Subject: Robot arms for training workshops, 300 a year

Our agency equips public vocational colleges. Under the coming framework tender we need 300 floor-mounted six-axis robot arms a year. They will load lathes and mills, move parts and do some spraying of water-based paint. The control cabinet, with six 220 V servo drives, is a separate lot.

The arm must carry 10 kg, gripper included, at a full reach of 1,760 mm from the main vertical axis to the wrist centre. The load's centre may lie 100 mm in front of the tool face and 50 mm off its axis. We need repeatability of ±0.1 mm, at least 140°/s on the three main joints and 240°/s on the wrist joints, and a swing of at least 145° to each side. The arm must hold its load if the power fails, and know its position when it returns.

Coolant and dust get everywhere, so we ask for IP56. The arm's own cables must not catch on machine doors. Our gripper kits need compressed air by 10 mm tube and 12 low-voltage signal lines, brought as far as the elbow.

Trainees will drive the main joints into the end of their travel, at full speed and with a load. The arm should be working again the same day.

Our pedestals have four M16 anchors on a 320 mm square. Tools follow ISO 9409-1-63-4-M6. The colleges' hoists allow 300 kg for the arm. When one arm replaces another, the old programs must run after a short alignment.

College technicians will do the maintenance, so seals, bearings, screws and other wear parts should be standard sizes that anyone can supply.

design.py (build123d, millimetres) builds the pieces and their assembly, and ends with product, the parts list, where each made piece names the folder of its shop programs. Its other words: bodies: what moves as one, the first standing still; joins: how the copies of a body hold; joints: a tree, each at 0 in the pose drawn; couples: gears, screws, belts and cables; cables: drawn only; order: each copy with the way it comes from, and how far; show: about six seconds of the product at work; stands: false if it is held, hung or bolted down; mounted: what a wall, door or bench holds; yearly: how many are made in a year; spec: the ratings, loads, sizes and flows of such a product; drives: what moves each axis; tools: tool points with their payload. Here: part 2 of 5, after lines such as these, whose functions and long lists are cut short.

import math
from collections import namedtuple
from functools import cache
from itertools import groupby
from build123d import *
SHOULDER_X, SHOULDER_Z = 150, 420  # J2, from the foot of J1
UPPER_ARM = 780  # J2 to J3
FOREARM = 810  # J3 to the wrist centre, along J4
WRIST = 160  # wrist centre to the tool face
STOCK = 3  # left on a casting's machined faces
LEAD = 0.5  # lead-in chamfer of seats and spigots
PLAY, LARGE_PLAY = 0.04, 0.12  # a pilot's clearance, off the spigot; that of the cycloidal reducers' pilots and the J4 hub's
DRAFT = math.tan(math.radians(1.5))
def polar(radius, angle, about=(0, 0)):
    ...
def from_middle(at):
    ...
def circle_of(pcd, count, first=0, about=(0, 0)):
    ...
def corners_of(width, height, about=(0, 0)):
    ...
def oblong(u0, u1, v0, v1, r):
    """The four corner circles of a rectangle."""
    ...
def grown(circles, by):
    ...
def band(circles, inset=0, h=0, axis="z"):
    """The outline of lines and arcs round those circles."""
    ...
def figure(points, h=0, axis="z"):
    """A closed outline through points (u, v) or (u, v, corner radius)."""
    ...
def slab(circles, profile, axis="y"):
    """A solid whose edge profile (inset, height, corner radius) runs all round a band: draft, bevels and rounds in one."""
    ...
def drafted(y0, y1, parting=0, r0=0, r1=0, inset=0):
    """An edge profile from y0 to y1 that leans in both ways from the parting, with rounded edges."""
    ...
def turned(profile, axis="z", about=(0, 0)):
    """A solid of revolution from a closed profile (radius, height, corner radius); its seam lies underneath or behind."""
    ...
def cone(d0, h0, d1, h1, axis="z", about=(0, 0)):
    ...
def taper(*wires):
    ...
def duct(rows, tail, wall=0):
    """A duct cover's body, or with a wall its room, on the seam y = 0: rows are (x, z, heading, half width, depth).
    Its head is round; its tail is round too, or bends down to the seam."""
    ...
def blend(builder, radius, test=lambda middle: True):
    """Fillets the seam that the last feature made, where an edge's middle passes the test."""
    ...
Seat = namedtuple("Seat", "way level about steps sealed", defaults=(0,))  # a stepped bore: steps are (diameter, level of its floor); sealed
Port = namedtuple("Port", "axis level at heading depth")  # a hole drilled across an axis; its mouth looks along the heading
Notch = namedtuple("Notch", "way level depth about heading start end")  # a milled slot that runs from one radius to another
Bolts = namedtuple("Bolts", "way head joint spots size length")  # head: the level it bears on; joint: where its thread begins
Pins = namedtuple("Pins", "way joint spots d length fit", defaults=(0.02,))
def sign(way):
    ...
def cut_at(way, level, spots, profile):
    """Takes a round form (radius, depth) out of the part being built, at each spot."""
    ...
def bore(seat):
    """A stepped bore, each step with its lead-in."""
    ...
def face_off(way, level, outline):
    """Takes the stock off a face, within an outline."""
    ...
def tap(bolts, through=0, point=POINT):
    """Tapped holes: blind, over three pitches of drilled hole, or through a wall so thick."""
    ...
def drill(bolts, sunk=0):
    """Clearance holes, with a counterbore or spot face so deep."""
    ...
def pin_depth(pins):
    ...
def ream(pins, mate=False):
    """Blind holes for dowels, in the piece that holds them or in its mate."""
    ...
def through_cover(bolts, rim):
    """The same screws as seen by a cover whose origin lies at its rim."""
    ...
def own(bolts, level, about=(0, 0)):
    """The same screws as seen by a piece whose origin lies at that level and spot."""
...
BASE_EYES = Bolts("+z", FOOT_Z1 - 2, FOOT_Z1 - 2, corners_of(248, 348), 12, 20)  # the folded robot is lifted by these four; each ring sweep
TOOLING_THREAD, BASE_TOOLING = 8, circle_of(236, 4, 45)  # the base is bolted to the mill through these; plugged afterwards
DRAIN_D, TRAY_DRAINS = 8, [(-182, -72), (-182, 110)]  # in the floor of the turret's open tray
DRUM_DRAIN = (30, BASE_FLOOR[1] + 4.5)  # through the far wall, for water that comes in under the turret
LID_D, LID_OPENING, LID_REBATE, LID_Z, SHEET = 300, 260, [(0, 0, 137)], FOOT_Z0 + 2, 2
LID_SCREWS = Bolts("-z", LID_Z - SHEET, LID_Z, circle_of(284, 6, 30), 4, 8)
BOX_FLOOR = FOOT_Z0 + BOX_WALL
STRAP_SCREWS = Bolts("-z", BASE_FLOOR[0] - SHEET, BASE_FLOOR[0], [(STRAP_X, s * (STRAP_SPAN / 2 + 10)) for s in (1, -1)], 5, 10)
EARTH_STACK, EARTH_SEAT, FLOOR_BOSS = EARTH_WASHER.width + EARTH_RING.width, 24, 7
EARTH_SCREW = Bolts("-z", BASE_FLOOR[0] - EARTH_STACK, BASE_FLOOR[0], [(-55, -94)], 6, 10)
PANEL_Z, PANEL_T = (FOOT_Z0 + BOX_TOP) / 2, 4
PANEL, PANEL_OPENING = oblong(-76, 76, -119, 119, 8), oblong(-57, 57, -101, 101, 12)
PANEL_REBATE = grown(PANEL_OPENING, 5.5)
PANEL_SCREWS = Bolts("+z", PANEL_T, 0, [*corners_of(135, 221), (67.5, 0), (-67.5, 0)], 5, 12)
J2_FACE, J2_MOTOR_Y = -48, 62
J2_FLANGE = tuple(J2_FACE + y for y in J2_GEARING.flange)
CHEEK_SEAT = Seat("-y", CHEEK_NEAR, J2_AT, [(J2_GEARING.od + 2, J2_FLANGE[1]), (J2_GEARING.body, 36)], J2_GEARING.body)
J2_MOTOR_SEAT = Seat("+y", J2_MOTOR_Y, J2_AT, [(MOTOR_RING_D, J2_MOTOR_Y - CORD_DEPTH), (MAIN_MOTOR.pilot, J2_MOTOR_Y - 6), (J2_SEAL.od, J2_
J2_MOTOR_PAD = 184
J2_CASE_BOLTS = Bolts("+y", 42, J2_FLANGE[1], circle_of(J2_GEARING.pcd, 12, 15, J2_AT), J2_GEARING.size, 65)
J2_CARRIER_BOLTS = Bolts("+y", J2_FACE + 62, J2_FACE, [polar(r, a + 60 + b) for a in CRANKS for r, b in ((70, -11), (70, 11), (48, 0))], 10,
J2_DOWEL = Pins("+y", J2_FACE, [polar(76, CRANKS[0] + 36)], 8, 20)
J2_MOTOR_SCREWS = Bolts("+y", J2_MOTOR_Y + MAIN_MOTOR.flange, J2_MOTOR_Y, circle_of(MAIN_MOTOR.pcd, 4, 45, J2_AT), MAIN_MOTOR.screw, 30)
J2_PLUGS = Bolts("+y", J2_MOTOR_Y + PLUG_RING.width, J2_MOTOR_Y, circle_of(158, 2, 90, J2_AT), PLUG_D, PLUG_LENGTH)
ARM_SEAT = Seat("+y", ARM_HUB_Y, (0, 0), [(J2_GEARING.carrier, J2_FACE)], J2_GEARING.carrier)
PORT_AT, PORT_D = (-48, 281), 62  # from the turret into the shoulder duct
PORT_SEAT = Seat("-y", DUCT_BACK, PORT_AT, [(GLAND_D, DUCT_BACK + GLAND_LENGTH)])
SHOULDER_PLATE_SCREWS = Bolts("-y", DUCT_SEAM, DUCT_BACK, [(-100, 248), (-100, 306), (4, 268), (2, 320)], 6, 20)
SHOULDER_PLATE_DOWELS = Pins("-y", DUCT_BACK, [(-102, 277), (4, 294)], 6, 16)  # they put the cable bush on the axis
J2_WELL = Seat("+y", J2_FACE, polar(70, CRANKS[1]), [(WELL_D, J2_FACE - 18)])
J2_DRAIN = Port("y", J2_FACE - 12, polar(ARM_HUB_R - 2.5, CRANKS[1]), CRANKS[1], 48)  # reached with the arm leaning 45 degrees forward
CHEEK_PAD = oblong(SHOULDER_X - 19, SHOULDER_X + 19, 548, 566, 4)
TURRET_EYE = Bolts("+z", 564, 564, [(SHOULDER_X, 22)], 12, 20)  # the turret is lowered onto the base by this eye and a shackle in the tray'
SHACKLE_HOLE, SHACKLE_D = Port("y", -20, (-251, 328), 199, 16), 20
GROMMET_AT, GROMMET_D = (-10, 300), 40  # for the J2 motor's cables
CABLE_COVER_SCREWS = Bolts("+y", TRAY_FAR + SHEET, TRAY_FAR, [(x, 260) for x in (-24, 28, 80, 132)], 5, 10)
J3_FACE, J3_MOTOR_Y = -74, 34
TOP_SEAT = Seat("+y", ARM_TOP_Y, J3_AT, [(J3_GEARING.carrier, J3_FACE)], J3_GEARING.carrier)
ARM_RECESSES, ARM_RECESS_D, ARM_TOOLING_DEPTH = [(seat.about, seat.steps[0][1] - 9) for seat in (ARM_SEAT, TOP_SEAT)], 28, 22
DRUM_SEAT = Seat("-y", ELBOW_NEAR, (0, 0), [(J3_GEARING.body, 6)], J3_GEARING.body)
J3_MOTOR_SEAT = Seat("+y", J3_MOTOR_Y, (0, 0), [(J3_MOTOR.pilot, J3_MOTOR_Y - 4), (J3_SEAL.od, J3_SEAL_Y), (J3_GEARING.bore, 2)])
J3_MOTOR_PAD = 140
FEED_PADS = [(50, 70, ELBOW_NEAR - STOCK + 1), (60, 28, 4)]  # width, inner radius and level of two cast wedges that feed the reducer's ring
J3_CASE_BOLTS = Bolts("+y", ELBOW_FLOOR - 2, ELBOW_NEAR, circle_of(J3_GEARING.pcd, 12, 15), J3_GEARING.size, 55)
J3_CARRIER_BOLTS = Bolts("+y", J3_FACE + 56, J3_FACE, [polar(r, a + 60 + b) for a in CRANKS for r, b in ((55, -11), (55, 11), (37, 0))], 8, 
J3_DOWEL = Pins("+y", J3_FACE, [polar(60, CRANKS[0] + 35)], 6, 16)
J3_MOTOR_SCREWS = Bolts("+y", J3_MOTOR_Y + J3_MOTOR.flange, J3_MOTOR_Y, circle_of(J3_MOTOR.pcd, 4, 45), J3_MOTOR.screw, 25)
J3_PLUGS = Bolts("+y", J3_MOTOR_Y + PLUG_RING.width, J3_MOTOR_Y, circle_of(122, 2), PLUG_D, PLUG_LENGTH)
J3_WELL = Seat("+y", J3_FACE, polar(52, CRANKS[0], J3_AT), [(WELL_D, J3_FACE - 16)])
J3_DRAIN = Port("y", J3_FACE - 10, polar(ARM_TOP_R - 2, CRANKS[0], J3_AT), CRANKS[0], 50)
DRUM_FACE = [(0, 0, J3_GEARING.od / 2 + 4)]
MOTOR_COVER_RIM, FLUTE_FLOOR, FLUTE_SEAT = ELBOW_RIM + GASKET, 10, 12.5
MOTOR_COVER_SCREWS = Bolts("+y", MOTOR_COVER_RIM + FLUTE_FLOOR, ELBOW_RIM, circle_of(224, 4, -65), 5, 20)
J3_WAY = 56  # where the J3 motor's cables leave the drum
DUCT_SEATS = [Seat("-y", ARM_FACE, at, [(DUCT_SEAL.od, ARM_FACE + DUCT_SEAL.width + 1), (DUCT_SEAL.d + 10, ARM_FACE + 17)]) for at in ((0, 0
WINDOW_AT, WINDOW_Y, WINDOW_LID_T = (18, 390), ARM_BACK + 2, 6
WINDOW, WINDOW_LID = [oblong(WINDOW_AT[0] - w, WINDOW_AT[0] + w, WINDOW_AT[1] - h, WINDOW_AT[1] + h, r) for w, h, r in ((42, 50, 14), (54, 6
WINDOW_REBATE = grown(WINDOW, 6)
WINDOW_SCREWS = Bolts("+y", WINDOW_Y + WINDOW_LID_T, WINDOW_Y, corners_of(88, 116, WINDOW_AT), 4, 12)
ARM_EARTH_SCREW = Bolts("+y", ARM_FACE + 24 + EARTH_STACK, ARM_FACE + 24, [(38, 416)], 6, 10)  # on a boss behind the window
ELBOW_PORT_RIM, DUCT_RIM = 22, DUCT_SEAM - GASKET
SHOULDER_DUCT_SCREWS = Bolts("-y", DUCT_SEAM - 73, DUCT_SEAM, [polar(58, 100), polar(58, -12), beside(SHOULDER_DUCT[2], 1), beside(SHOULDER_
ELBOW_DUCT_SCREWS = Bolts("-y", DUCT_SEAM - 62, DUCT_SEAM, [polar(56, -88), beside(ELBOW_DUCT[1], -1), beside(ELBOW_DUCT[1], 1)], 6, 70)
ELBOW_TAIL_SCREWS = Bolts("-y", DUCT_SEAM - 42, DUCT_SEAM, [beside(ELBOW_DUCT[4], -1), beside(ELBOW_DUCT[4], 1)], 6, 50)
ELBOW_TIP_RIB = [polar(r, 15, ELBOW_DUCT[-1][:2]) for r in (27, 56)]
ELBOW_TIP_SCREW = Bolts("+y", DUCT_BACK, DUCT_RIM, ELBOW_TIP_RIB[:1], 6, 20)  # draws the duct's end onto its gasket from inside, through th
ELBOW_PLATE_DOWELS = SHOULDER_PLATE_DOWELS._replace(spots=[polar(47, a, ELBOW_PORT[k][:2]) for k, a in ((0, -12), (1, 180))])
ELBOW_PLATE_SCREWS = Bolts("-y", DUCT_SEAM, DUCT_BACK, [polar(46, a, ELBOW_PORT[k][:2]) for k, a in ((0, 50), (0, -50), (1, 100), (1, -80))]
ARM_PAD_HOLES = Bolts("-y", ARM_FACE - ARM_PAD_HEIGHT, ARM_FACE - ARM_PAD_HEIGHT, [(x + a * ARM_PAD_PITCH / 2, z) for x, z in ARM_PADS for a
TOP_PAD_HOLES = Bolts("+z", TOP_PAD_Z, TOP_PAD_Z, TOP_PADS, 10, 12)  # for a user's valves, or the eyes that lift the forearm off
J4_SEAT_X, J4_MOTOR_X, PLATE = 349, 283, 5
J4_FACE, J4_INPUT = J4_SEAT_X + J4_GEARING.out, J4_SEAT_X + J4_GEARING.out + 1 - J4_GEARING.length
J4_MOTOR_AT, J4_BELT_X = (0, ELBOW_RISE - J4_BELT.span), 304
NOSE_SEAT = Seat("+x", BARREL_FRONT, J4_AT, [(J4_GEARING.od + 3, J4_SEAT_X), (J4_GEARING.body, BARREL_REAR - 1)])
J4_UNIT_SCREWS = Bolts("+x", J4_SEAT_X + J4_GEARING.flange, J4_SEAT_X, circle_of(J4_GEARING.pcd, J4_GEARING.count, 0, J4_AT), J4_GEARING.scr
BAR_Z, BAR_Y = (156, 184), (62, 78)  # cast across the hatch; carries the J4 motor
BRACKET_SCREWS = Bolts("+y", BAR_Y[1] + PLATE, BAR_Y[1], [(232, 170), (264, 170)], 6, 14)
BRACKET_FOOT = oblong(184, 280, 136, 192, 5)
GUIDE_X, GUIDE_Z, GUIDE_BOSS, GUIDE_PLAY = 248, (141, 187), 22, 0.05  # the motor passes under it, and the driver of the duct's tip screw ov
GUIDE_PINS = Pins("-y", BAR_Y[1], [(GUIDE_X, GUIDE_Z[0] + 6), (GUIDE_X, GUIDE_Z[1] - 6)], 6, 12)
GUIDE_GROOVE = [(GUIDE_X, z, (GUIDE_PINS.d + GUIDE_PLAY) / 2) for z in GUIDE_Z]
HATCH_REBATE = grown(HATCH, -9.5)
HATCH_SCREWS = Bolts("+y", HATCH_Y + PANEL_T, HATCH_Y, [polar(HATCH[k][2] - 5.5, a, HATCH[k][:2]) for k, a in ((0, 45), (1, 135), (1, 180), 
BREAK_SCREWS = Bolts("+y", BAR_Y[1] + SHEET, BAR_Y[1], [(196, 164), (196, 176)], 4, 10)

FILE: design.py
# Neck, about the wrist centre
HUB_FACE, HUB_SPIGOT, NECK_SPIGOT, SPIGOT = J4_FACE - FOREARM, 118, 72, 4
HUB_SCREWS = Bolts("+x", HUB_FACE + 12, HUB_FACE, circle_of(J4_GEARING.out_pcd, J4_GEARING.out_count), J4_GEARING.out_screw, 20)
NECK_SCREWS = Bolts("+x", HUB_X1 + NECK_FLANGE, HUB_X1, circle_of(156, 10, 18), 6, 25)  # a straight ball-end driver reaches them past the fork, leaning 7 degrees
FORK_SCREWS = Bolts("-x", NECK_X1 - 12, NECK_X1, circle_of(92, 8, 22.5), 6, 25)
NECK_DOWEL, FORK_DOWEL = Pins("+x", HUB_X1, [(78, 0)], 4, 12), Pins("-x", NECK_X1, [(46, 0)], 4, 12)
J4_TUBE_D, J4_TUBE_BORE, J4_TUBE_FLANGE, J4_TUBE_END, NECK_BORE = 33, 27, 58, J4_BELT_X - 14 - FOREARM, 60
J4_TUBE_SCREWS = Bolts("+x", HUB_X1 + 2 * SPIGOT, HUB_X1 + SPIGOT, circle_of(47, 3, 15), 3, 10)
COLLAR_SEAT = Seat("-x", NECK_X1, (0, 0), [(NECK_SPIGOT, NECK_X1 + SPIGOT + 1)])
# J5 and J6, about the wrist centre
J5_FACE, WRIST_MOTOR_Y, WRIST_BELT_Y = BODY_HALF - 2, 68, 91
J5_SEAT_Y = J5_FACE + J5_GEARING.out
J5_INPUT = J5_FACE - 1 + J5_GEARING.length
J5_MOTOR_AT, J6_MOTOR_AT = (-J5_BELT.span, 0), (-J6_BELT.span, 0)
J5_SEAT = Seat("+y", FORK_FLOOR, (0, 0), [(J5_GEARING.od + 2, J5_SEAT_Y - J5_GEARING.flange), (J5_GEARING.body, FORK_BOSS_Y - 2)])
SUPPORT_Y, J5_SEAL_Y = -48, -41
SUPPORT_SEAT = Seat("-y", -FORK_FLOOR, (0, 0), [(BIG_BEARING.seat, SUPPORT_Y + FLOAT), (J5_SEAL.od, J5_SEAL_Y), (88, 2 - FORK_BOSS_Y)])
J5_UNIT_SCREWS = Bolts("+y", J5_SEAT_Y, J5_SEAT_Y - J5_GEARING.flange, circle_of(J5_GEARING.pcd, J5_GEARING.count), J5_GEARING.screw, 14)
J5_PULLEY_SCREWS = Bolts("+y", WRIST_BELT_Y + 6, J5_INPUT, circle_of(J5_GEARING.in_pcd, J5_GEARING.in_count), J5_GEARING.in_screw, 16)
J5_PLATE_SIZE, J6_PLATE_SIZE, SLOT = (64, 104), (48, 104), 5
J5_PLATE_SCREWS = Bolts("+y", WRIST_MOTOR_Y + PLATE, WRIST_MOTOR_Y, corners_of(30, 86, J5_MOTOR_AT), 5, 12)
J6_PLATE_SCREWS = Bolts("-y", -WRIST_MOTOR_Y - PLATE, -WRIST_MOTOR_Y, corners_of(24, 86, J6_MOTOR_AT), 5, 12)
J5_PLATE_BED, J6_PLATE_BED = oblong(-226, -154, -54, 54, 18), oblong(-163, -107, -54, 54, 8)
COVER_SCREWS = Bolts("+y", 8, -GASKET, [(63, 0), (-FORK_LENGTH - 63, 0), *[(-FORK_LENGTH * k / 2, z) for k in range(3) for z in (63, -63)]], 4, 16)  # about the cover's rim
CHAMBER, CHAMBER_FLOOR, RECESS = 56, 22, 2.5
BODY_CHAMBER = Seat("-y", -BODY_HALF, (0, 0), [(CHAMBER, CHAMBER_FLOOR)])
BODY_PILOT = Seat("+y", BODY_HALF, (0, 0), [(J5_GEARING.out_d, J5_FACE), (30, J5_FACE - 2)])
BODY_NOSE = Seat("+x", NOSE_X, (0, 0), [(J6_GEARING.body, 74), (40, 54), (J6_BEARING.seat, 16)])
BODY_SCREWS = Bolts("-y", CHAMBER_FLOOR, J5_FACE, circle_of(J5_GEARING.out_pcd, J5_GEARING.out_count), J5_GEARING.out_screw, 20)
TRUNNION_LIP, TRUNNION_BACK, TRUNNION_END, TRUNNION_NOSE, TRUNNION_TIP = 86, SUPPORT_Y - BIG_BEARING.width - 4, -70, 36, -30
TRUNNION_SCREWS = Bolts("-y", TRUNNION_BACK + 5, -BODY_HALF, circle_of(68, 6, 30), 4, 30)
J6_FACE, J6_INPUT, J6_BEARING_X = NOSE_X + J6_GEARING.out, NOSE_X + J6_GEARING.out + 1 - J6_GEARING.length, 42
J6_UNIT_SCREWS = Bolts("+x", NOSE_X + J6_GEARING.flange, NOSE_X, circle_of(J6_GEARING.pcd, J6_GEARING.count), J6_GEARING.screw, 14)
J6_SHAFT_SCREWS = Bolts("-x", J6_INPUT - 5.5, J6_INPUT, circle_of(J6_GEARING.in_pcd, J6_GEARING.in_count), J6_GEARING.in_screw, 10)
J6_SHAFT_PILOT = 12
CAP_SCREWS = Bolts("+x", NOSE_X + CAP_FLANGE, NOSE_X, corners_of(72, 84), 5, 25)
CAP_PILOT = Seat("-x", NOSE_X, (0, 0), [(J6_GEARING.od + PLAY, NOSE_X + 12), (68, CAP_END - 8)])
CAP_SEAT = Seat("+x", CAP_END, (0, 0), [(TUBE_SEAL.od, CAP_END - TUBE_SEAL.width - 0.5)])
FLANGE_SCREWS = Bolts("+x", J6_FACE + 22, J6_FACE, circle_of(J6_GEARING.out_pcd, J6_GEARING.out_count), J6_GEARING.out_screw, 30)
TOOL_HOLES = Bolts("+x", WRIST, WRIST, circle_of(TOOL_PCD, 4, 45), 6, 8)
TOOL_PIN = Pins("+x", WRIST, [polar(TOOL_PCD / 2, 90)], TOOL_DOWEL, 14, 0)  # H7; the tool brings it
MITRE_KEY_AT, CROSS_KEY_AT = 19, WRIST_BELT_Y - BELT_LINE + 7
CROSS_END = WRIST_BELT_Y + 6
MITRE_PORTS = [Port("y", -10, polar(BODY_R - 0.5, a), a, 29) for a in (145, 215)]  # fill and drain of the mitre gears' chamber, which holds 40 cm3 of grease
# Zero notches, on the link before and the link after each axis: a gauge blade enters both only at zero
ZERO_KEY = 8
J1_NOTCHES = Notch("+z", DRUM_TOP, 8, (0, 0), 90, DRUM_R - 5, DRUM_R + 1), Notch("-z", DISC_Z0 - 3, 10, (0, 0), 90, DRUM_R - 5, DISC_R + 1)
J2_NOTCHES = Notch("-y", CHEEK_NEAR, 5, J2_AT, 150, ARM_HUB_R - 9, CHEEK_R + 1), Notch("+y", ARM_HUB_Y, 7, (0, 0), 150, ARM_HUB_R - 9, ARM_HUB_R)
J3_NOTCHES = Notch("+y", GUARD_Y, 6, J3_AT, -90, ELBOW_R - 8, ELBOW_R + 24), Notch("-y", ELBOW_NEAR - STOCK, 8, (0, 0), -90, ELBOW_R - 8, ELBOW_R + 1)
J4_NOTCHES = Notch("+x", BARREL_FRONT, 8, J4_AT, 0, NECK_FLANGE_R - 5, BARREL_R + 1), Notch("+x", HUB_X1, 25, (0, 0), 0, NECK_FLANGE_R - 5, NECK_FLANGE_R + 1)
J5_NOTCHES = Notch("+y", FORK_HALF, 10, (0, 0), 0, FORK_R - 5, FORK_R + 1), Notch("+y", NOSE_W / 2, 5, (0, 0), 0, NOSE_X - 8, 72)
J6_NOTCHES = Notch("+x", CAP_END, 8, (0, 0), 0, CAP_R - 4.5, CAP_R + 1), Notch("-x", TOOL_BACK, 4, (0, 0), 0, TOOL_RIM / 2 - 9, TOOL_RIM / 2 + 1)


def motor_screws(motor, length):
    """Through a small motor's flange into its plate, in the motor's frame."""
    return Bolts("-z", -motor.flange, 0, circle_of(motor.pcd, 4, 45), motor.screw, length)


J4_MOTOR_SCREWS, J5_MOTOR_SCREWS, J6_MOTOR_SCREWS = motor_screws(J4_MOTOR, 12), motor_screws(J5_MOTOR, 12), motor_screws(J6_MOTOR, 10)


# ---------------------------------------------------------------- castings: skin less room, then machined
def box_rear(z):
    return BOX_REAR + (z - FOOT_Z0) * math.tan(math.radians(BOX_SLOPE))


REAR = Pos(box_rear(PANEL_Z), 0, PANEL_Z) * Rot(0, BOX_SLOPE - 90, 0)


def box_plan(z, half, inset):
    return figure([(box_rear(z) + inset, -half, 5), (-60, -half), (-60, half), (box_rear(z) + inset, half, 5)], z)


def stop_ears():
    """A lug on the box's roof, parted by the way of the turret's post."""
    (inner, outer), top = POST_WAY, STOP_EARS[-1][2] + 1
    with BuildPart() as ears:
        add(taper(*[figure([(rear, -half, 6), (-150, -half), (-150, half), (rear, half, 6)], z) for rear, half, z in STOP_EARS]))
        add(turned([(inner, BOX_TOP, 3), (outer, BOX_TOP, 3), (outer + 0.6, top), (inner - 0.6, top)]), mode=Mode.SUBTRACT)
    return ears.part


def gussets():
    """Two slopes that sweep up into the drum, between flat flanks."""
    with BuildPart() as slopes:
        add(cone(2 * DRUM_R + 7.6, FOOT_Z0, 2 * DRUM_R - 0.4, DRUM_TOP + STOCK))
        add(taper(*[figure(corners_of(2 * GUSSET_HALF + 24, 2 * y), z) for y, z in ((GUSSET_Y0, FOOT_Z1 - 1), (GUSSET_Y1, BOX_TOP))]))
        blend(slopes, GUSSET_BLEND, lambda p: abs(p.X) < 1 and FOOT_Z1 < p.Z < BOX_TOP - 1)
        add(taper(*[figure(corners_of(2 * half, 4 * DRUM_R), z) for half, z in ((GUSSET_HALF + 3, FOOT_Z1 - 1), (GUSSET_HALF - 1, BOX_TOP))]), mode=Mode.INTERSECT)
    return slopes.part


@cache
def base_skin():
    with BuildPart() as skin:
        add(taper(box_plan(FOOT_Z0, BOX_HALF + 4, -STOCK), box_plan(BOX_TOP, BOX_HALF, -STOCK)))
        fillet(skin.edges().group_by(Axis.Z)[-1].filter_by(Axis.X), 4)
        add(cone(2 * DRUM_R + 8, FOOT_Z0, 2 * DRUM_R, DRUM_TOP + STOCK))
        blend(skin, 8, lambda p: p.Z > FOOT_Z0 + 1)
        prow = taper(figure(PROW, FOOT_Z0 + 2), figure([(p[0] - PROW_LEAN, p[1] * 0.95, *p[2:]) for p in PROW], PROW_TOP))
        add(prow.fillet(4, prow.edges().group_by(Axis.Z)[-1].sort_by(Axis.X)[1:]))
        blend(skin, 6, lambda p: p.Z > FOOT_Z1)
        add(taper(figure(FOOT, FOOT_Z0), figure([(p[0] * 0.996, p[1] * 0.996, p[2]) for p in FOOT], FOOT_Z1)))
        blend(skin, 4, lambda p: p.Z > FOOT_Z1 - 0.1)
        add(gussets())
        add([slab(pad, [(0, FOOT_Z0), (0.5, -STOCK)], "z") for pad in FOOT_PADS])
        add(slab(FOOT_NOSE, [(0, FOOT_Z0), (0.5, FOOT_Z1)], "z"))
        add(stop_ears())
    return skin.part


@cache
def base_room():
    inner, low, high = DRUM_R - DRUM_WALL, *BASE_FLOOR
    with BuildPart() as room:
        add(taper(box_plan(BOX_FLOOR, BOX_HALF - 5, 16), box_plan(BOX_TOP - BOX_WALL, BOX_HALF - BOX_WALL, 16)))
        add(cone(2 * DRUM_R + 4, low, 2 * DRUM_R, BOX_TOP), mode=Mode.SUBTRACT)
        add(slab(STOP_BED, [(6, STOP_BED_Z), (0, BOX_TOP)], "z"), mode=Mode.SUBTRACT)
        add([cone(18, BOX_FLOOR - 1, 16, FOOT_Z1 - 2, "z", at) for at in LID_SCREWS.spots[2:4]], mode=Mode.SUBTRACT)
        add(slab(PANEL_OPENING, [(0, -22), (0, STOCK + 1)], "z").moved(REAR))
        add(turned([(0, FOOT_Z0 - 1), (LID_OPENING / 2, FOOT_Z0 - 1), (LID_OPENING / 2, FOOT_Z1, 4), (inner + 3, FOOT_Z1, 6), (inner + 2, low, 6), (LINER_NOSE / 2 - STOCK, low), (LINER_NOSE / 2 - STOCK, J1_FACE - 3), (39, J1_FACE - 3), (39, J1_FACE + STOCK),
                    (85, J1_FACE + STOCK), (85, BASE_SEAT.level + STOCK), (97, BASE_SEAT.level + STOCK), (99, high, 6), (inner + 2, high, 6), (inner, DRUM_TOP + STOCK + 1), (0, DRUM_TOP + STOCK + 1)]))
        for ends in (((10, 0.86, FOOT_Z1 + 2), (11, 0.85, low - 2)), ((12, 0.85, high + 2), (PROW_LEAN + 9, 0.82, PROW_TOP - DRUM_WALL))):
            add(taper(*[figure([(p[0] - lean, p[1] * share, *p[2:]) for p in PROW], z) for lean, share, z in ends]))
        add(slab([(J1_WELL.about[0], y, DRAIN_RIB) for y in (90, DRUM_R)], [(0, high - 1), (2, high + DRAIN_RIB)], "z"), mode=Mode.SUBTRACT)
        add([cone(18, high - 1, 16, high + FLOOR_BOSS, "z", at) for at in STRAP_SCREWS.spots + EARTH_SCREW.spots], mode=Mode.SUBTRACT)
    return room.part


def make_base():
    with BuildPart() as base:
        add(base_skin())
        add(base_room(), mode=Mode.SUBTRACT)
        cut_at("+z", BASE_FLOOR[1], BASE_TOOLING, [(TOOLING_THREAD / 2, -1), (TOOLING_THREAD / 2, BASE_FLOOR[1] - BASE_FLOOR[0] + 1)])
        for pad in FOOT_PADS:
            face_off("-z", 0, grown(pad, 2))
        face_off("-z", LID_Z, [(0, 0, LID_D / 2 + 1)])
        face_off("-z", LID_Z + REBATE, LID_REBATE)
        tap(LID_SCREWS)
        ream(FOOT_DOWELS)
        drill(J1_CARRIER_BOLTS, CARRIER_SINK + 1)
        tap(STRAP_SCREWS)
        tap(EARTH_SCREW)
        cut_at("+y", DRUM_R + 5, [DRUM_DRAIN], [(DRAIN_D / 2, 0), (DRAIN_D / 2, 3 * DRUM_WALL)])
        face_off("+z", DRUM_TOP, [(0, 0, POST_WAY[0] + 1)])
        face_off("+z", BASE_SEAT.level, [(0, 0, 100)])
        bore(BASE_SEAT)
        ream(J1_DOWEL)
        cut_at("+z", FOOT_Z1 - 2, ANCHORS, [(ANCHOR_SPOT / 2, -STOCK), (ANCHOR_SPOT / 2, 0), (ANCHOR_HOLE / 2, 0), (ANCHOR_HOLE / 2, FOOT_Z1)])
        cut_at("+z", BASE_EYES.joint, BASE_EYES.spots, [(EYE_SEAT / 2, -STOCK), (EYE_SEAT / 2, 0)])
        tap(BASE_EYES, BASE_EYES.joint)
        with BuildSketch(Plane.XY.offset(STOP_FLOOR)):
            with Locations((STOP_X, 0)):
                Rectangle(*STOP_POCKET)
                with GridLocations(0, STOP_POCKET[1] - STOP_RELIEF, 1, 2):
                    SlotCenterToCenter(STOP_POCKET[0], STOP_RELIEF)
        extrude(amount=DRUM_TOP + STOCK - STOP_FLOOR, mode=Mode.SUBTRACT)
        face_off("+z", STOP_TOP, KEEPER_SEAT)
        tap(J1_BUFFER_SCREW)
        grease_well(J1_WELL)
        drain_ports(J1_DRAIN)
        zero_notches(J1_NOTCHES[0])
        with Locations(REAR):
            face_off("+z", 0, oblong(-95, 95, -140, 140, 5))
            face_off("+z", -REBATE, PANEL_REBATE)
            tap(PANEL_SCREWS)
    return base.part


def arm_sweep(gap):
    """The room that the upper arm takes, and so much more, at the end of its forward buffer."""
    return slab(ARM, drafted(ARM_FACE, ARM_BACK + gap, ARM_FACE, 0, ARM_CORNER + gap, -gap - (ARM_PARTING - ARM_FACE) * DRAFT)).moved(Pos(SHOULDER_X, 0, SHOULDER_Z) * Rot(0, J2_SWEEP, 0))


def stop_post():
    slope = from_middle((POST_OUT - POST_IN, POST_HALF - POST_HEEL))
    cut = [(POST_FOOT - 5, 0), (DISC_Z0, 0, POST_ROOT), (DISC_Z0 + 2, 2 * POST_HALF), (POST_FOOT - 5, 2 * POST_HALF)]
    with BuildPart() as post:
        add(taper(*[figure([(208 + (p[0] - 208) * f, 233 + (p[1] - 233) * f, *p[2:]) for p in POST], y, "y") for y, f in ((-POST_HALF, 0.975), (0, 1), (POST_HALF, 0.975))]))
        with BuildSketch(Plane((POST_IN, POST_HEEL, 0), (0, 0, 1), (*polar(-1, slope), 0))):
            add(Face(figure(cut)))
        wedge = extrude(amount=50, both=True, mode=Mode.PRIVATE)
        add([wedge, wedge.mirror(Plane.XZ)], mode=Mode.SUBTRACT)
    return post.part


@cache
def turret_skin():
    pad = J2_STRUCK[1]
    with BuildPart() as skin:
        add(slab(TRAY, drafted(TRAY_NEAR, TRAY_FAR, 0, 6, 6)))
        add(turned([(0, J1_FLANGE[1] - STOCK), (SKIRT_R, J1_FLANGE[1] - STOCK), (SKIRT_R, DISC_Z0 - 2, 6), (DISC_R, DISC_Z0), (DISC_R, DISC_Z1, 3), (DISC_R - 12, DISC_Z1 + 1, 20), (CONE_R, CONE_TOP), (0, CONE_TOP)]))
        blend(skin, 5, lambda p: p.Z > DISC_Z1 + 2)
        add(arm_sweep(SWEEP_GAP), mode=Mode.SUBTRACT)
        add(lug(pad, flank(pad, 24, 15) + flank(pad, 24, 15, LUG_BACK)[::-1], CHEEK_NEAR + 6, J2_PAD_TOP).moved(Pos(SHOULDER_X, 0, SHOULDER_Z)))
        for y0, y1 in ((CHEEK_NEAR + 2, TRAY_NEAR - 5), (CHEEK_FAR - 2, TRAY_FAR + 5)):
            add(cone(2 * CRADLE_R, y0, 2 * CRADLE_R + 5, y1, "y", J2_AT), mode=Mode.SUBTRACT)
        add(slab(CHEEK, drafted(CHEEK_NEAR, CHEEK_FAR, 0, 3, 6)))
        add(cone(J2_MOTOR_PAD + 4, CHEEK_FAR - 1, J2_MOTOR_PAD, J2_MOTOR_Y + STOCK, "y", J2_AT))
        blend(skin, 6)
        add(turned([(0, TUB_Z - 3), (TUB_R, TUB_Z, 8), (TUB_R, DISC_Z0 + 2), (0, DISC_Z0 + 2)], "z", J1_MOTOR_AT))
        add(stop_post())
        blend(skin, 2.5, lambda p: p.Z > DISC_Z0 + 1 and abs(p.Y) > POST_HEEL)
        add(slab(DISC_LUG, drafted(TRAY_FAR - 4, DISC_R - 2, TRAY_FAR - 4, 0, 2)))
        add(slab(RIM_LUG, drafted(1 - DISC_R, -SKIRT_R, -SKIRT_R, 1)))
        add(slab(CHEEK_PAD, drafted(CHEEK_NEAR + 4, CHEEK_FAR - 8, 0, 2, 2)))
        add(slab(SHOULDER_PORT, drafted(DUCT_BACK - STOCK, TRAY_NEAR + 6, TRAY_NEAR + 6, inset=-2)))
    return skin.part


TRAY_ROOM = [(-12, 430, 5), (-277, 430, 5), (-199, TRAY_FLOOR, 8), (118, TRAY_FLOOR, 8), (160, 280, 8), (-12, 352)]

@cache
def turret_room():
    """The tray with the way to the shoulder duct, and the gear chamber under its floor."""
    with BuildPart() as room:
        add(Solid.extrude(Face(figure(TRAY_ROOM, TRAY_NEAR + TRAY_WALL, "y")), (0, TRAY_FAR - TRAY_NEAR - 2 * TRAY_WALL, 0)))
        add(cone(2 * DISC_R - 56, TRAY_FLOOR, 2 * CONE_R - 10, CONE_TOP - 8))
        add(slab(SHOULDER_PORT, [(8, DUCT_BACK + PORT_FLANGE), (8, TRAY_NEAR + 12)]))
        add(cone(PORT_D, DUCT_BACK - STOCK - 1, PORT_D, DUCT_BACK + PORT_FLANGE + 1, "y", PORT_AT))
        add(cone(2 * CHEEK_R - 4, -130, 2 * CHEEK_R - 4, 130, "y", J2_AT), mode=Mode.SUBTRACT)
        add(slab(J1_MOTOR_PAD, [(1, TRAY_FLOOR - 1), (2, J1_MOTOR_Z + STOCK)], "z"), mode=Mode.SUBTRACT)
        add(cone(94, TRAY_FLOOR - 1, 88, GLAND_BOSS), mode=Mode.SUBTRACT)
        add(turned([(0, J1_FLANGE[1] - STOCK - 1), (97, J1_FLANGE[1] - STOCK - 1), (97, 181), (44, 181), (44, 194), (31, 194), (31, GLAND_BOSS + 2), (0, GLAND_BOSS + 2)]))
        add(turned([(0, 143), (37, 143, 5), (37, J1_MOTOR_Z - 3), (52, J1_MOTOR_Z - 3), (52, J1_MOTOR_Z + STOCK + 1), (0, J1_MOTOR_Z + STOCK + 1)], "z", J1_MOTOR_AT))
    return room.part


@cache
def cheek_room():
    return turned([(0, CHEEK_NEAR - 1), (120, CHEEK_NEAR - 1), (119, J2_FLANGE[1] - STOCK), (97, J2_FLANGE[1] - STOCK), (96, 33), (20, 33), (20, J2_MOTOR_Y + STOCK + 1), (0, J2_MOTOR_Y + STOCK + 1)], "y", J2_AT)


def make_turret():
    with BuildPart() as turret:
        add(turret_skin())
        add([turret_room(), cheek_room()], mode=Mode.SUBTRACT)
        cut_at("+z", TRAY_FLOOR, TRAY_DRAINS, [(DRAIN_D / 2, -1), (DRAIN_D / 2, TRAY_FLOOR - DISC_Z0)])
        rim_flat = Solid.make_box(RIM_FLAT_DEPTH + 4, RIM_FLAT_WIDTH, DISC_Z1 - DISC_Z0 + 10)
        add(rim_flat.moved(Rot(0, 0, RIM_FLAT_AT) * Pos(DISC_R - RIM_FLAT_DEPTH, -RIM_FLAT_WIDTH / 2, DISC_Z0 - 3)), mode=Mode.SUBTRACT)
        face_off("-z", SKIRT_SEAT.level, [(0, 0, SKIRT_R + 2)])
        bore(SKIRT_SEAT)
        tap(J1_CASE_BOLTS)
        face_off("+z", J1_MOTOR_Z, J1_MOTOR_PAD)
        bore(J1_MOTOR_SEAT)
        tap(J1_MOTOR_SCREWS)
        grease_ports(J1_PLUGS, 28, 2)
        bore(CHEEK_SEAT)
        face_off("-y", DUCT_BACK, grown(SHOULDER_PORT, 4))
        bore(PORT_SEAT)
        tap(SHOULDER_PLATE_SCREWS)
        ream(SHOULDER_PLATE_DOWELS)
        face_off("+y", J2_MOTOR_Y, [(*J2_AT, J2_MOTOR_PAD / 2 + 3)])
        bore(J2_MOTOR_SEAT)
        tap(J2_MOTOR_SCREWS)
        drill(J2_CASE_BOLTS, 10)
        grease_ports(J2_PLUGS, 30)
        cut_at("+y", TRAY_FAR, [GROMMET_AT], [(GROMMET_D / 2, -1), (GROMMET_D / 2, TRAY_WALL + 1)])
        tap(CABLE_COVER_SCREWS, TRAY_WALL)
        cut_at("+z", TURRET_EYE.joint, TURRET_EYE.spots, [(EYE_SEAT / 2, -STOCK), (EYE_SEAT / 2, 0)])
        tap(TURRET_EYE)
        with Locations(port_place(SHACKLE_HOLE)):
            holes([(0, 0)], SHACKLE_D, STOCK, -SHACKLE_HOLE.depth)
        zero_notches(J1_NOTCHES[1], J2_NOTCHES[0])
    return turret.part


def grease_ports(plugs, through, sunk=0):
    """M10 x 1 ports, drilled through a wall so thick."""
    mouth = [(9, -sunk), (9, 0), (PLUG_D / 2, 0)] if sunk else [(PLUG_D / 2, -0.1)]
    cut_at(plugs.way, plugs.joint, plugs.spots, mouth + [(PLUG_D / 2, PLUG_THREAD), (GREASE_WAY / 2, PLUG_THREAD), (GREASE_WAY / 2, through)])


@cache
def arm_skin():
    lean = (ARM_PARTING - ARM_FACE - ARM_BEVEL) * DRAFT
    guard = figure([(GUARD_R0 - 1, ARM_TOP_Y - 4), (GUARD_R1 - 0.4, ARM_TOP_Y - 4), (GUARD_R1 - 1.4, GUARD_Y), (GUARD_R0, GUARD_Y)], 0, "z")
    with BuildPart() as skin:
        add(slab(ARM, [(ARM_BEVEL + 8, ARM_FACE), (ARM_BEVEL, ARM_FACE, 12), (lean, ARM_FACE + ARM_BEVEL, 14), *drafted(ARM_FACE, ARM_BACK, ARM_PARTING, 0, ARM_CORNER)[1:]]))
        for (at, recess), r, y, seat in zip(ARM_RECESSES, (ARM_HUB_R, ARM_TOP_R), (ARM_HUB_Y + STOCK, ARM_TOP_Y), (ARM_SEAT, TOP_SEAT)):
            pilot, floor = seat.steps[0][0] / 2 - STOCK, seat.steps[0][1] + STOCK
            add(turned([(0, ARM_PARTING), (r - 0.7, ARM_PARTING), (r - 0.7 - (y - ARM_PARTING) * DRAFT, y), (pilot, y), (pilot - 1, floor),
                        (ARM_RECESS_D / 2 + 2, floor), (ARM_RECESS_D / 2, recess, 3), (0, recess)], "y", at))
            blend(skin, 12, lambda p: p.Y > ARM_BACK - 1)
        add(Solid.revolve(Face(guard), GUARD_ARC, Axis.Y).moved(Pos(0, 0, UPPER_ARM) * Rot(0, -GUARD_FROM - GUARD_ARC, 0)))
        add([slab([(x + a * ARM_PAD_PITCH / 2, z, ARM_PAD_R) for a in (1, -1)], [(0, ARM_FACE + 1), (1.5, ARM_FACE - ARM_PAD_HEIGHT, 2), (5, ARM_FACE - ARM_PAD_HEIGHT)]) for x, z in ARM_PADS])
        blend(skin, 4)
        add(slab(ARM_LUG, drafted(ARM_PARTING, ARM_LUG_TOP, ARM_PARTING, 0, 3)))
        add(lug(J2_STOPS[0], J2_LUG, ARM_BACK - 4, J2_LUG_TOP, ARM_BACK, J2_LUG_ROOT))
        add(lug(J3_STRUCK[0], flank(J3_STRUCK[0], 19, 16.5) + flank(J3_STRUCK[1], 16.5, 19), ARM_BACK - 4, GUARD_Y).moved(Pos(0, 0, UPPER_ARM)))
        add(slab(WINDOW_LID, [(-2, ARM_BACK - 2), (-1, WINDOW_Y + STOCK)]))
        add(slab(LABEL, [(0, ARM_FACE - 1), (1, ARM_FACE + LABEL_DEPTH)]), mode=Mode.SUBTRACT)
    return skin.part


@cache
def arm_room():
    face, back = ARM_FACE + ARM_WALL + 1, ARM_BACK - ARM_WALL
    with BuildPart() as room:
        add(slab(ARM, [(ARM_BEVEL + 12, face), (ARM_BEVEL + 4, face, 8), (ARM_WALL + 1, face + ARM_BEVEL - 5, 8), (ARM_WALL + 1, back, 8), (ARM_WALL + 12, back)]))
        add(cone(2 * ARM_ROOT_R[1], back + 1, 2 * ARM_ROOT_R[0], ARM_BACK - ARM_ROOT_WALL, "y"), mode=Mode.SUBTRACT)
        add(turned([(0, back - 10), (ARM_HUB_R - 13, back - 10), (ARM_HUB_R - 13, ARM_HUB_Y - 12, 4), (98, ARM_HUB_Y - 12, 4), (92, J2_FACE - 30, 6), (0, J2_FACE - 30)], "y"))
        add(slab([(*polar(r, J2_DRAIN.heading), DRAIN_RIB) for r in (85, ARM_HUB_R)], [(0, ARM_HUB_Y), (2, J2_DRAIN.level - DRAIN_RIB)]), mode=Mode.SUBTRACT)
        add(cone(EARTH_SEAT - 2, face - 1, EARTH_SEAT - 6, ARM_EARTH_SCREW.joint + STOCK, "y", ARM_EARTH_SCREW.spots[0]), mode=Mode.SUBTRACT)
        add(slab(WINDOW_LID, [(-2, back + 1), (0, WINDOW_Y - 17)]), mode=Mode.SUBTRACT)
        add(slab(WINDOW, [(0, WINDOW_Y - 20), (0, WINDOW_Y + STOCK + 1)]))
        for seat in DUCT_SEATS:
            add(cone(116, face - 1, 108, ARM_FACE + 16, "y", seat.about), mode=Mode.SUBTRACT)
            add(cone(74, ARM_FACE - 1, 74, ARM_FACE + 20, "y", seat.about))
    return room.part


ARM_TOP_DOWEL = J3_DOWEL._replace(spots=[(x, z + UPPER_ARM) for x, z in J3_DOWEL.spots])


def make_upper_arm():
    with BuildPart() as arm:
        add(arm_skin())
        add(arm_room(), mode=Mode.SUBTRACT)
        for at, y in ARM_RECESSES:
            cut_at("+y", y, [at], [(TOOLING_THREAD / 2, -1), (TOOLING_THREAD / 2, ARM_TOOLING_DEPTH)])
        face_off("+y", ARM_HUB_Y, [(0, 0, ARM_HUB_R + 2)])
        for seat in (ARM_SEAT, TOP_SEAT, *DUCT_SEATS):
            bore(seat)
        tap(J2_CARRIER_BOLTS)
        tap(own(J3_CARRIER_BOLTS, 0, (0, -UPPER_ARM)))
        ream(J2_DOWEL)
        ream(ARM_TOP_DOWEL)
        face_off("+y", WINDOW_Y, grown(WINDOW_LID, 4))
        face_off("+y", WINDOW_Y - REBATE, WINDOW_REBATE)
        tap(WINDOW_SCREWS)
        tap(ARM_PAD_HOLES)
        face_off("+y", ARM_EARTH_SCREW.joint, [(*ARM_EARTH_SCREW.spots[0], EARTH_SEAT / 2)])
        tap(ARM_EARTH_SCREW)
        buffer_threads(J2_STOPS, J2_BUFFER_SCREW)
        grease_well(J2_WELL)
        grease_well(J3_WELL)
        drain_ports(J2_DRAIN, J3_DRAIN)
        zero_notches(J2_NOTCHES[1], J3_NOTCHES[0])
    return arm.part


@cache
def shoulder_duct_room():
    return duct_room(SHOULDER_DUCT, "bend", SHOULDER_DUCT_SCREWS.spots)


@cache
def elbow_duct_room():
    return duct_room(ELBOW_DUCT, "round", ELBOW_DUCT_SCREWS.spots + ELBOW_TAIL_SCREWS.spots, ELBOW_TIP_RIB)


def duct_room(rows, tail, bosses, rib=()):
    def outward(at):
        x, z, *_ = min(rows, key=lambda row: math.dist(row[:2], at))
        return from_middle((at[0] - x, at[1] - z))
    with BuildPart() as room:
        add(duct(rows, tail, DUCT_WALL))
        add(lobes(bosses, outward, DUCT_BOSS - 3, STOCK + 1, DUCT_BOSS + 2, -100), mode=Mode.SUBTRACT)
        if rib:
            add(slab([(*at, GASKET_EYE / 2) for at in rib], [(0, STOCK + 1), (-1.5, -rows[-1][4])]), mode=Mode.SUBTRACT)
    return room.part


def duct_cover(skin, room, *screws, tapped=()):
    with BuildPart() as cover:
        add(skin)
        add(room, mode=Mode.SUBTRACT)
        split(bisect_by=Plane.XZ)
        for bolts in screws:
            drill(through_cover(bolts, DUCT_RIM), 30)
        for bolts in tapped:
            tap(own(bolts, DUCT_RIM))
    return cover.part


def make_shoulder_duct():
    return duct_cover(duct(SHOULDER_DUCT, "bend"), shoulder_duct_room(), SHOULDER_DUCT_SCREWS)


def make_elbow_duct():
    return duct_cover(duct(ELBOW_DUCT, "round"), elbow_duct_room(), ELBOW_DUCT_SCREWS, ELBOW_TAIL_SCREWS, tapped=[ELBOW_TIP_SCREW])


def pear(x, top, r1, bottom, r0, wall):
    """A section across the forearm: a large round above, a small one below, and straight flanks."""
    lean = math.degrees(math.asin((r1 - r0) / (top - r1 - bottom - r0)))
    crown = [polar(r1 - wall, (180 + 2 * lean) * k / 8 - lean, (0, top - r1)) for k in range(9)]
    keel = [polar(r0 - wall, 180 + lean + (180 - 2 * lean) * k / 8, (0, bottom + r0)) for k in range(9)]
    arcs = [Edge.make_spline([(x, *p) for p in points], parameters=list(range(9))) for points in (crown, keel)]
    return Wire([*arcs, Edge.make_line((x, *crown[-1]), (x, *keel[0])), Edge.make_line((x, *keel[-1]), (x, *crown[0]))])


def pears(rows, wall=0):
    return Solid.make_loft([pear(*row, wall) for row in rows])


@cache
def elbow_skin():
    near = ELBOW_NEAR - STOCK
    with BuildPart() as skin:
        add(pears(ELBOW))
        add(slab(ELBOW_PORT, ELBOW_PORT_STEPS))
        blend(skin, 6)
        add([cone(TOP_PAD_D + 6, TOP_PAD_Z - 30, TOP_PAD_D, TOP_PAD_Z + STOCK, "z", at) for at in TOP_PADS])
        blend(skin, 5)
        add(cone(2 * BARREL_R, BARREL_REAR, 2 * BARREL_R, BARREL_FRONT + STOCK, "x", J4_AT))
        add(cone(2 * ELBOW_R - 4, near + 1, 2 * ELBOW_R + 30, -100, "y"), mode=Mode.SUBTRACT)
        add(turned([(0, near), (ELBOW_R - 0.6, near), (ELBOW_R, 0), (ELBOW_R - 2, ELBOW_RIM + STOCK), (0, ELBOW_RIM + STOCK)], "y"))
        add(slab(HATCH, drafted(20, HATCH_Y + STOCK, 20, inset=-2)))
        add(slab(ELBOW_LUG, drafted(0, 70, 0, 0, 2)))
        add([lug(stop, flank(stop, 13, 13) + flank(stop, 13, 13, LUG_BACK)[::-1], 0, J3_HORN_TOP, near, radius) for stop, radius in zip(J3_STOPS, J3_HORN_ROOTS)])
    return skin.part


@cache
def elbow_room():
    """The bay of the J4 drive, the drum of the J3 motor, and the ways into them."""
    boss, rim = J3_MOTOR_PAD / 2, ELBOW_RIM + STOCK + 1
    with BuildPart() as drum:
        add(turned([(0, ELBOW_NEAR - STOCK - 1), (77, ELBOW_NEAR - STOCK - 1), (77, 3), (18, 3), (18, J3_MOTOR_Y + STOCK), (boss, J3_MOTOR_Y + STOCK), (boss + 2, ELBOW_FLOOR, 3),
                    (ELBOW_R - 9, ELBOW_FLOOR, 5), (ELBOW_R - 9, rim), (0, rim)], "y"))
        wedge = taper(*[figure([(-w / 2, r), (w / 2, r), (w / 2, J3_GEARING.body / 2), (-w / 2, J3_GEARING.body / 2)], y, "y") for w, r, y in FEED_PADS])
        add([wedge, wedge.mirror(Plane.XY)], mode=Mode.SUBTRACT)
        add([cone(20, 2, 17, 12, "y", at) for at in J3_PLUGS.spots])  # for the heads of the screws that hold the casting on the mill
        add(lobes(MOTOR_COVER_SCREWS.spots, from_middle, 18, ELBOW_FLOOR - 1, 16, rim + 1), mode=Mode.SUBTRACT)
    with BuildPart() as room:
        add(pears(ELBOW, ELBOW_WALL + 1))
        split(bisect_by=Plane.YZ.offset(BARREL_REAR), keep=Keep.BOTTOM)
        add(turned([(0, -100), (ELBOW_R + 23, -100), (ELBOW_R + 6, ELBOW_NEAR), (ELBOW_R - 1, 100), (0, 100)], "y"), mode=Mode.SUBTRACT)
        add([cone(26, TOP_PAD_Z - 26, 32, TOP_PAD_Z, "z", at) for at in TOP_PADS], mode=Mode.SUBTRACT)
        add(slab(ELBOW_PORT, [(ELBOW_PORT_RIM, DUCT_BACK - STOCK - 1), (ELBOW_PORT_RIM, DUCT_BACK + PORT_FLANGE), (7, DUCT_BACK + PORT_FLANGE + 8), (5, -134), (-6, -126), (-7, -106), (-19, -99), (-20, -20)]))
        add(slab(HATCH, [(HATCH_RIM, 15), (HATCH_RIM, HATCH_Y + STOCK + 1)]))
        add(Solid.make_box(230, BAR_Y[1] + STOCK - BAR_Y[0], BAR_Z[1] - BAR_Z[0], Plane((100, BAR_Y[0], BAR_Z[0]))), mode=Mode.SUBTRACT)
        add(slab(oblong(GUIDE_X - GUIDE_BOSS / 2, GUIDE_X + GUIDE_BOSS / 2, *GUIDE_Z, 3), [(0, BAR_Y[0]), (0, BAR_Y[1] + STOCK)]), mode=Mode.SUBTRACT)
        add(turned([(0, BARREL_REAR - 4), (54.5, BARREL_REAR - 4), (54.5, J4_SEAT_X + STOCK), (72, J4_SEAT_X + STOCK), (72, BARREL_FRONT + STOCK + 1), (0, BARREL_FRONT + STOCK + 1)], "x", J4_AT))
        add(slab([(*polar(r, J3_WAY), 18) for r in (100, 150)], [(0, 24), (0, 62)]))
        add(drum.part)
    return room.part


def make_elbow_housing():
    with BuildPart() as elbow:
        add(elbow_skin())
        add(elbow_room(), mode=Mode.SUBTRACT)
        face_off("-y", ELBOW_NEAR, DRUM_FACE)
        bore(DRUM_SEAT)
        buffer_threads(J3_STOPS, J3_BUFFER_SCREW)
        face_off("-y", DUCT_BACK, grown(ELBOW_PORT, 4))
        tap(ELBOW_PLATE_SCREWS)
        ream(ELBOW_PLATE_DOWELS)
        face_off("+y", ELBOW_RIM, [(0, 0, ELBOW_R)])
        tap(MOTOR_COVER_SCREWS)
        face_off("+y", J3_MOTOR_Y, [(0, 0, J3_MOTOR_PAD / 2 + 3)])
        bore(J3_MOTOR_SEAT)
        tap(J3_MOTOR_SCREWS)
        drill(J3_CASE_BOLTS, 3)
        grease_ports(J3_PLUGS, 32)
        face_off("+y", HATCH_Y, grown(HATCH, 4))
        face_off("+y", HATCH_Y - REBATE, HATCH_REBATE)
        tap(HATCH_SCREWS)
        face_off("+y", BAR_Y[1], BRACKET_FOOT)
        extrude(Face(band(GUIDE_GROOVE, 0, BAR_Y[1], "y")), pin_depth(GUIDE_PINS), (0, -1, 0), mode=Mode.SUBTRACT)
        tap(BRACKET_SCREWS, BAR_Y[1] - BAR_Y[0])
        tap(BREAK_SCREWS, BAR_Y[1] - BAR_Y[0])
        face_off("+x", BARREL_FRONT, [(*J4_AT, BARREL_R + 2)])
        bore(NOSE_SEAT)
        tap(J4_UNIT_SCREWS)
        for at in TOP_PADS:
            face_off("+z", TOP_PAD_Z, [(*at, TOP_PAD_D / 2 + 2)])
        tap(TOP_PAD_HOLES)
        zero_notches(J3_NOTCHES[1], J4_NOTCHES[0])
    return elbow.part


def lobes(spots, outward, d0, h0, d1, h1):
    """Bosses along y, each drawn on into the wall that lies outward of it."""
    return [slab([(*at, d0 / 2), (*polar(d0 / 2, outward(at), at), d0 / 2)], [(0, h0), ((d0 - d1) / 2, h1)]) for at in spots]


def from_fork(at):
    return from_middle((at[0] - max(min(at[0], 0), -FORK_LENGTH), at[1]))


MOTOR_COVER_DEPTH, MOTOR_COVER_R = ELBOW_END - ELBOW_RIM, ELBOW_R - 2


def motor_cover_skin():
    """About its rim, with a flute for each screw."""
    with BuildPart() as skin:
        add(turned([(0, -STOCK), (MOTOR_COVER_R, -STOCK), (MOTOR_COVER_R - 4, MOTOR_COVER_DEPTH, 20), (0, MOTOR_COVER_DEPTH)], "y"))
        add(lobes(MOTOR_COVER_SCREWS.spots, from_middle, 17, FLUTE_FLOOR + 2, 25, MOTOR_COVER_DEPTH + 1), mode=Mode.SUBTRACT)
    return skin.part


def motor_cover_room():
    with BuildPart() as room:
        add(turned([(0, -STOCK - 1), (MOTOR_COVER_R - 5, -STOCK - 1), (MOTOR_COVER_R - 9, MOTOR_COVER_DEPTH - 5, 16), (0, MOTOR_COVER_DEPTH - 5)], "y"))
        add(lobes(MOTOR_COVER_SCREWS.spots, from_middle, 26, -STOCK - 2, 35, MOTOR_COVER_DEPTH), mode=Mode.SUBTRACT)
    return room.part


def make_elbow_motor_cover():
    with BuildPart() as cover:
        add(motor_cover_skin())
        add(motor_cover_room(), mode=Mode.SUBTRACT)
        face_off("-y", 0, [(0, 0, ELBOW_R)])
        cut_at("+y", FLUTE_FLOOR, MOTOR_COVER_SCREWS.spots, [(FLUTE_SEAT / 2, -STOCK), (FLUTE_SEAT / 2, 0)])
        drill(through_cover(MOTOR_COVER_SCREWS, MOTOR_COVER_RIM))
    return cover.part


def neck_skin():
    flange = HUB_X1 + NECK_FLANGE
    return turned([(0, HUB_X1 - STOCK), (NECK_FLANGE_R + STOCK, HUB_X1 - STOCK), (NECK_FLANGE_R + 2.5, flange + 2), (NECK_R + 1, flange + 2, 4), (NECK_R - 1, NECK_X1 + STOCK),
                   (NECK_SPIGOT / 2 + STOCK, NECK_X1 + STOCK), (NECK_SPIGOT / 2 + 2.5, NECK_X1 + SPIGOT + STOCK), (0, NECK_X1 + SPIGOT + STOCK)], "x")


def neck_room():
    floor = FORK_SCREWS.head - STOCK
    return turned([(0, HUB_X1 - STOCK - 1), (NECK_R - NECK_WALL - 1, HUB_X1 - STOCK - 1), (NECK_R - NECK_WALL - 2, floor), (NECK_BORE / 2 - STOCK, floor), (NECK_BORE / 2 - STOCK, NECK_X1 + 8), (0, NECK_X1 + 8)], "x")


NECK_BACK = Seat("-x", HUB_X1, (0, 0), [(HUB_SPIGOT, HUB_X1 + SPIGOT + 1)])
NECK_FLOOR, NECK_FLOOR_R = Seat("-x", FORK_SCREWS.head, (0, 0), [(NECK_BORE, NECK_X1 + 8)]), 54


def make_neck():
    flange = HUB_X1 + NECK_FLANGE
    with BuildPart() as neck:
        add(neck_skin())
        add(neck_room(), mode=Mode.SUBTRACT)
        add(turned([(0, HUB_X1), (NECK_FLANGE_R, HUB_X1), (NECK_FLANGE_R, flange), (NECK_R + 6, flange), (NECK_R + 6, NECK_X1), ((NECK_SPIGOT - PLAY) / 2, NECK_X1),
                    ((NECK_SPIGOT - PLAY) / 2, NECK_X1 + SPIGOT - LEAD), (NECK_SPIGOT / 2 - LEAD, NECK_X1 + SPIGOT), (0, NECK_X1 + SPIGOT)], "x"), mode=Mode.INTERSECT)
        bore(NECK_BACK)
        face_off("-x", NECK_FLOOR.level, [(0, 0, NECK_FLOOR_R)])
        bore(NECK_FLOOR)
        drill(NECK_SCREWS)
        drill(FORK_SCREWS)
        ream(NECK_DOWEL, mate=True)
        ream(FORK_DOWEL, mate=True)
    return neck.part


def leaning(width, height, corner):
    """A rounded section across x whose top and bottom lean in from y = 0."""
    w, h, lean = width / 2, height / 2, width / 2 * DRAFT
    return [(w, h - lean, corner), (0, h), (-w, h - lean, corner), (-w, lean - h, corner), (0, -h), (w, lean - h, corner)]

@cache
def fork_skin():
    with BuildPart() as skin:
        add(slab(FORK, drafted(-FORK_HALF - STOCK, FORK_HALF + STOCK, inset=-FORK_HALF * DRAFT)))
        add(Solid.make_loft([figure(leaning(w, h, r), x, "x") for x, w, h, r in FORK_ROOT]))
        add(cone(2 * COLLAR_R, NECK_X1 - STOCK, 2 * COLLAR_R, -262, "x"))
    return skin.part


@cache
def fork_gap():
    """The room in which the wrist swings."""
    with BuildPart() as gap:
        add(Solid.extrude(Face(figure([(110, 110), (-134, 110), *FORK_THROAT, (-134, -110), (110, -110)], -FORK_GAP, "y")), (0, 2 * FORK_GAP, 0)))
        for side in (1, -1):
            add(cone(2 * FORK_BOSS_R, side * FORK_BOSS_Y, 2 * FORK_BOSS_R + 4, side * FORK_GAP, "y"), mode=Mode.SUBTRACT)
    return gap.part


@cache
def fork_room():
    """The motor bay, a belt tray at each side, and the way in from the neck."""
    out = FORK_HALF + STOCK + 1
    with BuildPart() as room:
        for side, seat, pocket in ((1, J5_SEAT, 34), (-1, SUPPORT_SEAT, 41)):
            add(slab(FORK, [(FORK_WALL + FORK_FILLET, side * FORK_FLOOR), (FORK_WALL - 1, side * FORK_FLOOR, FORK_FILLET), (FORK_WALL - 1, side * out)]))
            add(lobes(COVER_SCREWS.spots, from_fork, 15, side * (FORK_FLOOR - 1), 13, side * (out + 1)), mode=Mode.SUBTRACT)
            add(turned([(0, side * (FORK_BOSS_Y - 1)), (pocket, side * (FORK_BOSS_Y - 1)), (pocket, seat.steps[0][1] + side * STOCK), (46, seat.steps[0][1] + side * STOCK), (46, side * (FORK_FLOOR + 1)), (0, side * (FORK_FLOOR + 1))], "y"))
        for bolts in (J5_PLATE_SCREWS, J6_PLATE_SCREWS):
            (x0, z), side = bolts.spots[0], sign(bolts.way)
            add([slab([(x0, s * z, 8), (bolts.spots[1][0], s * z, 8)], [(-1, side * (FORK_FLOOR - 1)), (0, side * (WRIST_MOTOR_Y + STOCK))]) for s in (1, -1)], mode=Mode.SUBTRACT)
        add(slab([(-156, 54, 14), (-200, 24, 44), *FORK_BAY_END, (-200, -24, 44), (-156, -54, 14), (-124, -14, 14), (-124, 14, 14)], drafted(-FORK_BAY_HALF, FORK_BAY_HALF, 0, 8, 8)))
        add(slab([(-122, 14, 12), (-132, 24, 10), (-226, 24, 10), (-226, -24, 10), (-132, -24, 10), (-122, -14, 12)], [(0, -FORK_FLOOR - 1), (0, FORK_FLOOR + 1)]))
        add(cone(NECK_SPIGOT - 2 * STOCK, NECK_X1 - STOCK - 1, NECK_SPIGOT - 2 * STOCK, -265, "x"))
    return room.part


def fork_cover_screws(side):
    rim = side * (FORK_HALF + GASKET)
    return COVER_SCREWS._replace(way="+y" if side > 0 else "-y", head=rim + side * COVER_SCREWS.head, joint=side * FORK_HALF)


def make_fork():
    with BuildPart() as fork:
        add(fork_skin())
        add([fork_gap(), fork_room()], mode=Mode.SUBTRACT)
        for side, seat, bed, bolts in ((1, J5_SEAT, J5_PLATE_BED, J5_PLATE_SCREWS), (-1, SUPPORT_SEAT, J6_PLATE_BED, J6_PLATE_SCREWS)):
            face_off(seat.way, side * FORK_HALF, grown(FORK, 3))
            tap(fork_cover_screws(side))
            bore(seat)
            face_off(seat.way, bolts.joint, bed)
            tap(bolts)
        tap(J5_UNIT_SCREWS, J5_UNIT_SCREWS.joint - FORK_BOSS_Y)
        face_off("-x", NECK_X1, [(0, 0, COLLAR_R + 2)])
        bore(COLLAR_SEAT)
        tap(FORK_SCREWS)
        ream(FORK_DOWEL)
        zero_notches(J5_NOTCHES[0])
    return fork.part


def side_cover_skin():
    """About its rim."""
    return slab(FORK, [(0, -STOCK), (0.3, 8, 8), (COVER_BEVEL, COVER_DEPTH, 12), (COVER_BEVEL + 8, COVER_DEPTH)])


def side_cover_room():
    with BuildPart() as room:
        add(slab(FORK, [(COVER_WALL + 1, -STOCK - 1), (COVER_WALL + 1.3, 6, 5), (COVER_BEVEL + 2, COVER_DEPTH - COVER_WALL, 8), (COVER_BEVEL + 8, COVER_DEPTH - COVER_WALL)]))
        add(lobes(COVER_SCREWS.spots, from_fork, 14, -STOCK - 2, 16, COVER_DEPTH), mode=Mode.SUBTRACT)
    return room.part


def make_side_cover():
    with BuildPart() as cover:
        add(side_cover_skin())
        add(side_cover_room(), mode=Mode.SUBTRACT)
        split(bisect_by=Plane.XZ, keep=Keep.BOTTOM)
        drill(COVER_SCREWS, COVER_DEPTH)
    return cover.part


@cache
def wrist_skin():
    side = BODY_HALF + STOCK
    with BuildPart() as skin:
        add(turned([(0, -side), (BODY_R - 1, -side), (BODY_R, 0), (BODY_R - 1, side), (0, side)], "y"))
        add(taper(*[figure(leaning(w, h, r), x, "x") for x, w, h, r in ((15, 66, 96, 24), (62, 68, 90, 24), (84, NOSE_W, NOSE_H + 2, NOSE_CORNER), (NOSE_X + STOCK, NOSE_W - 2, NOSE_H + 1, NOSE_CORNER))]))
    return skin.part


@cache
def wrist_room():
    with BuildPart() as room:
        add(cone(CHAMBER - 2 * STOCK, -BODY_HALF - STOCK - 1, CHAMBER - 2 * STOCK, CHAMBER_FLOOR - STOCK, "y"))
        add(turned([(0, 0), (14.5, 0), (14.5, 77), (29, 77), (29, NOSE_X + STOCK + 1), (0, NOSE_X + STOCK + 1)], "x"))
    return room.part


def make_wrist_body():
    with BuildPart() as body:
        add(wrist_skin())
        add(wrist_room(), mode=Mode.SUBTRACT)
        for seat in (BODY_CHAMBER, BODY_PILOT):
            face_off(seat.way, seat.level, [(0, 0, BODY_R + 2)])
            bore(seat)
        drill(BODY_SCREWS)
        tap(TRUNNION_SCREWS)
        face_off("+x", NOSE_X, grown(NOSE, 3))
        bore(BODY_NOSE)
        tap(J6_UNIT_SCREWS)
        tap(CAP_SCREWS)
        drain_ports(*MITRE_PORTS)
        zero_notches(J5_NOTCHES[1])
    return body.part
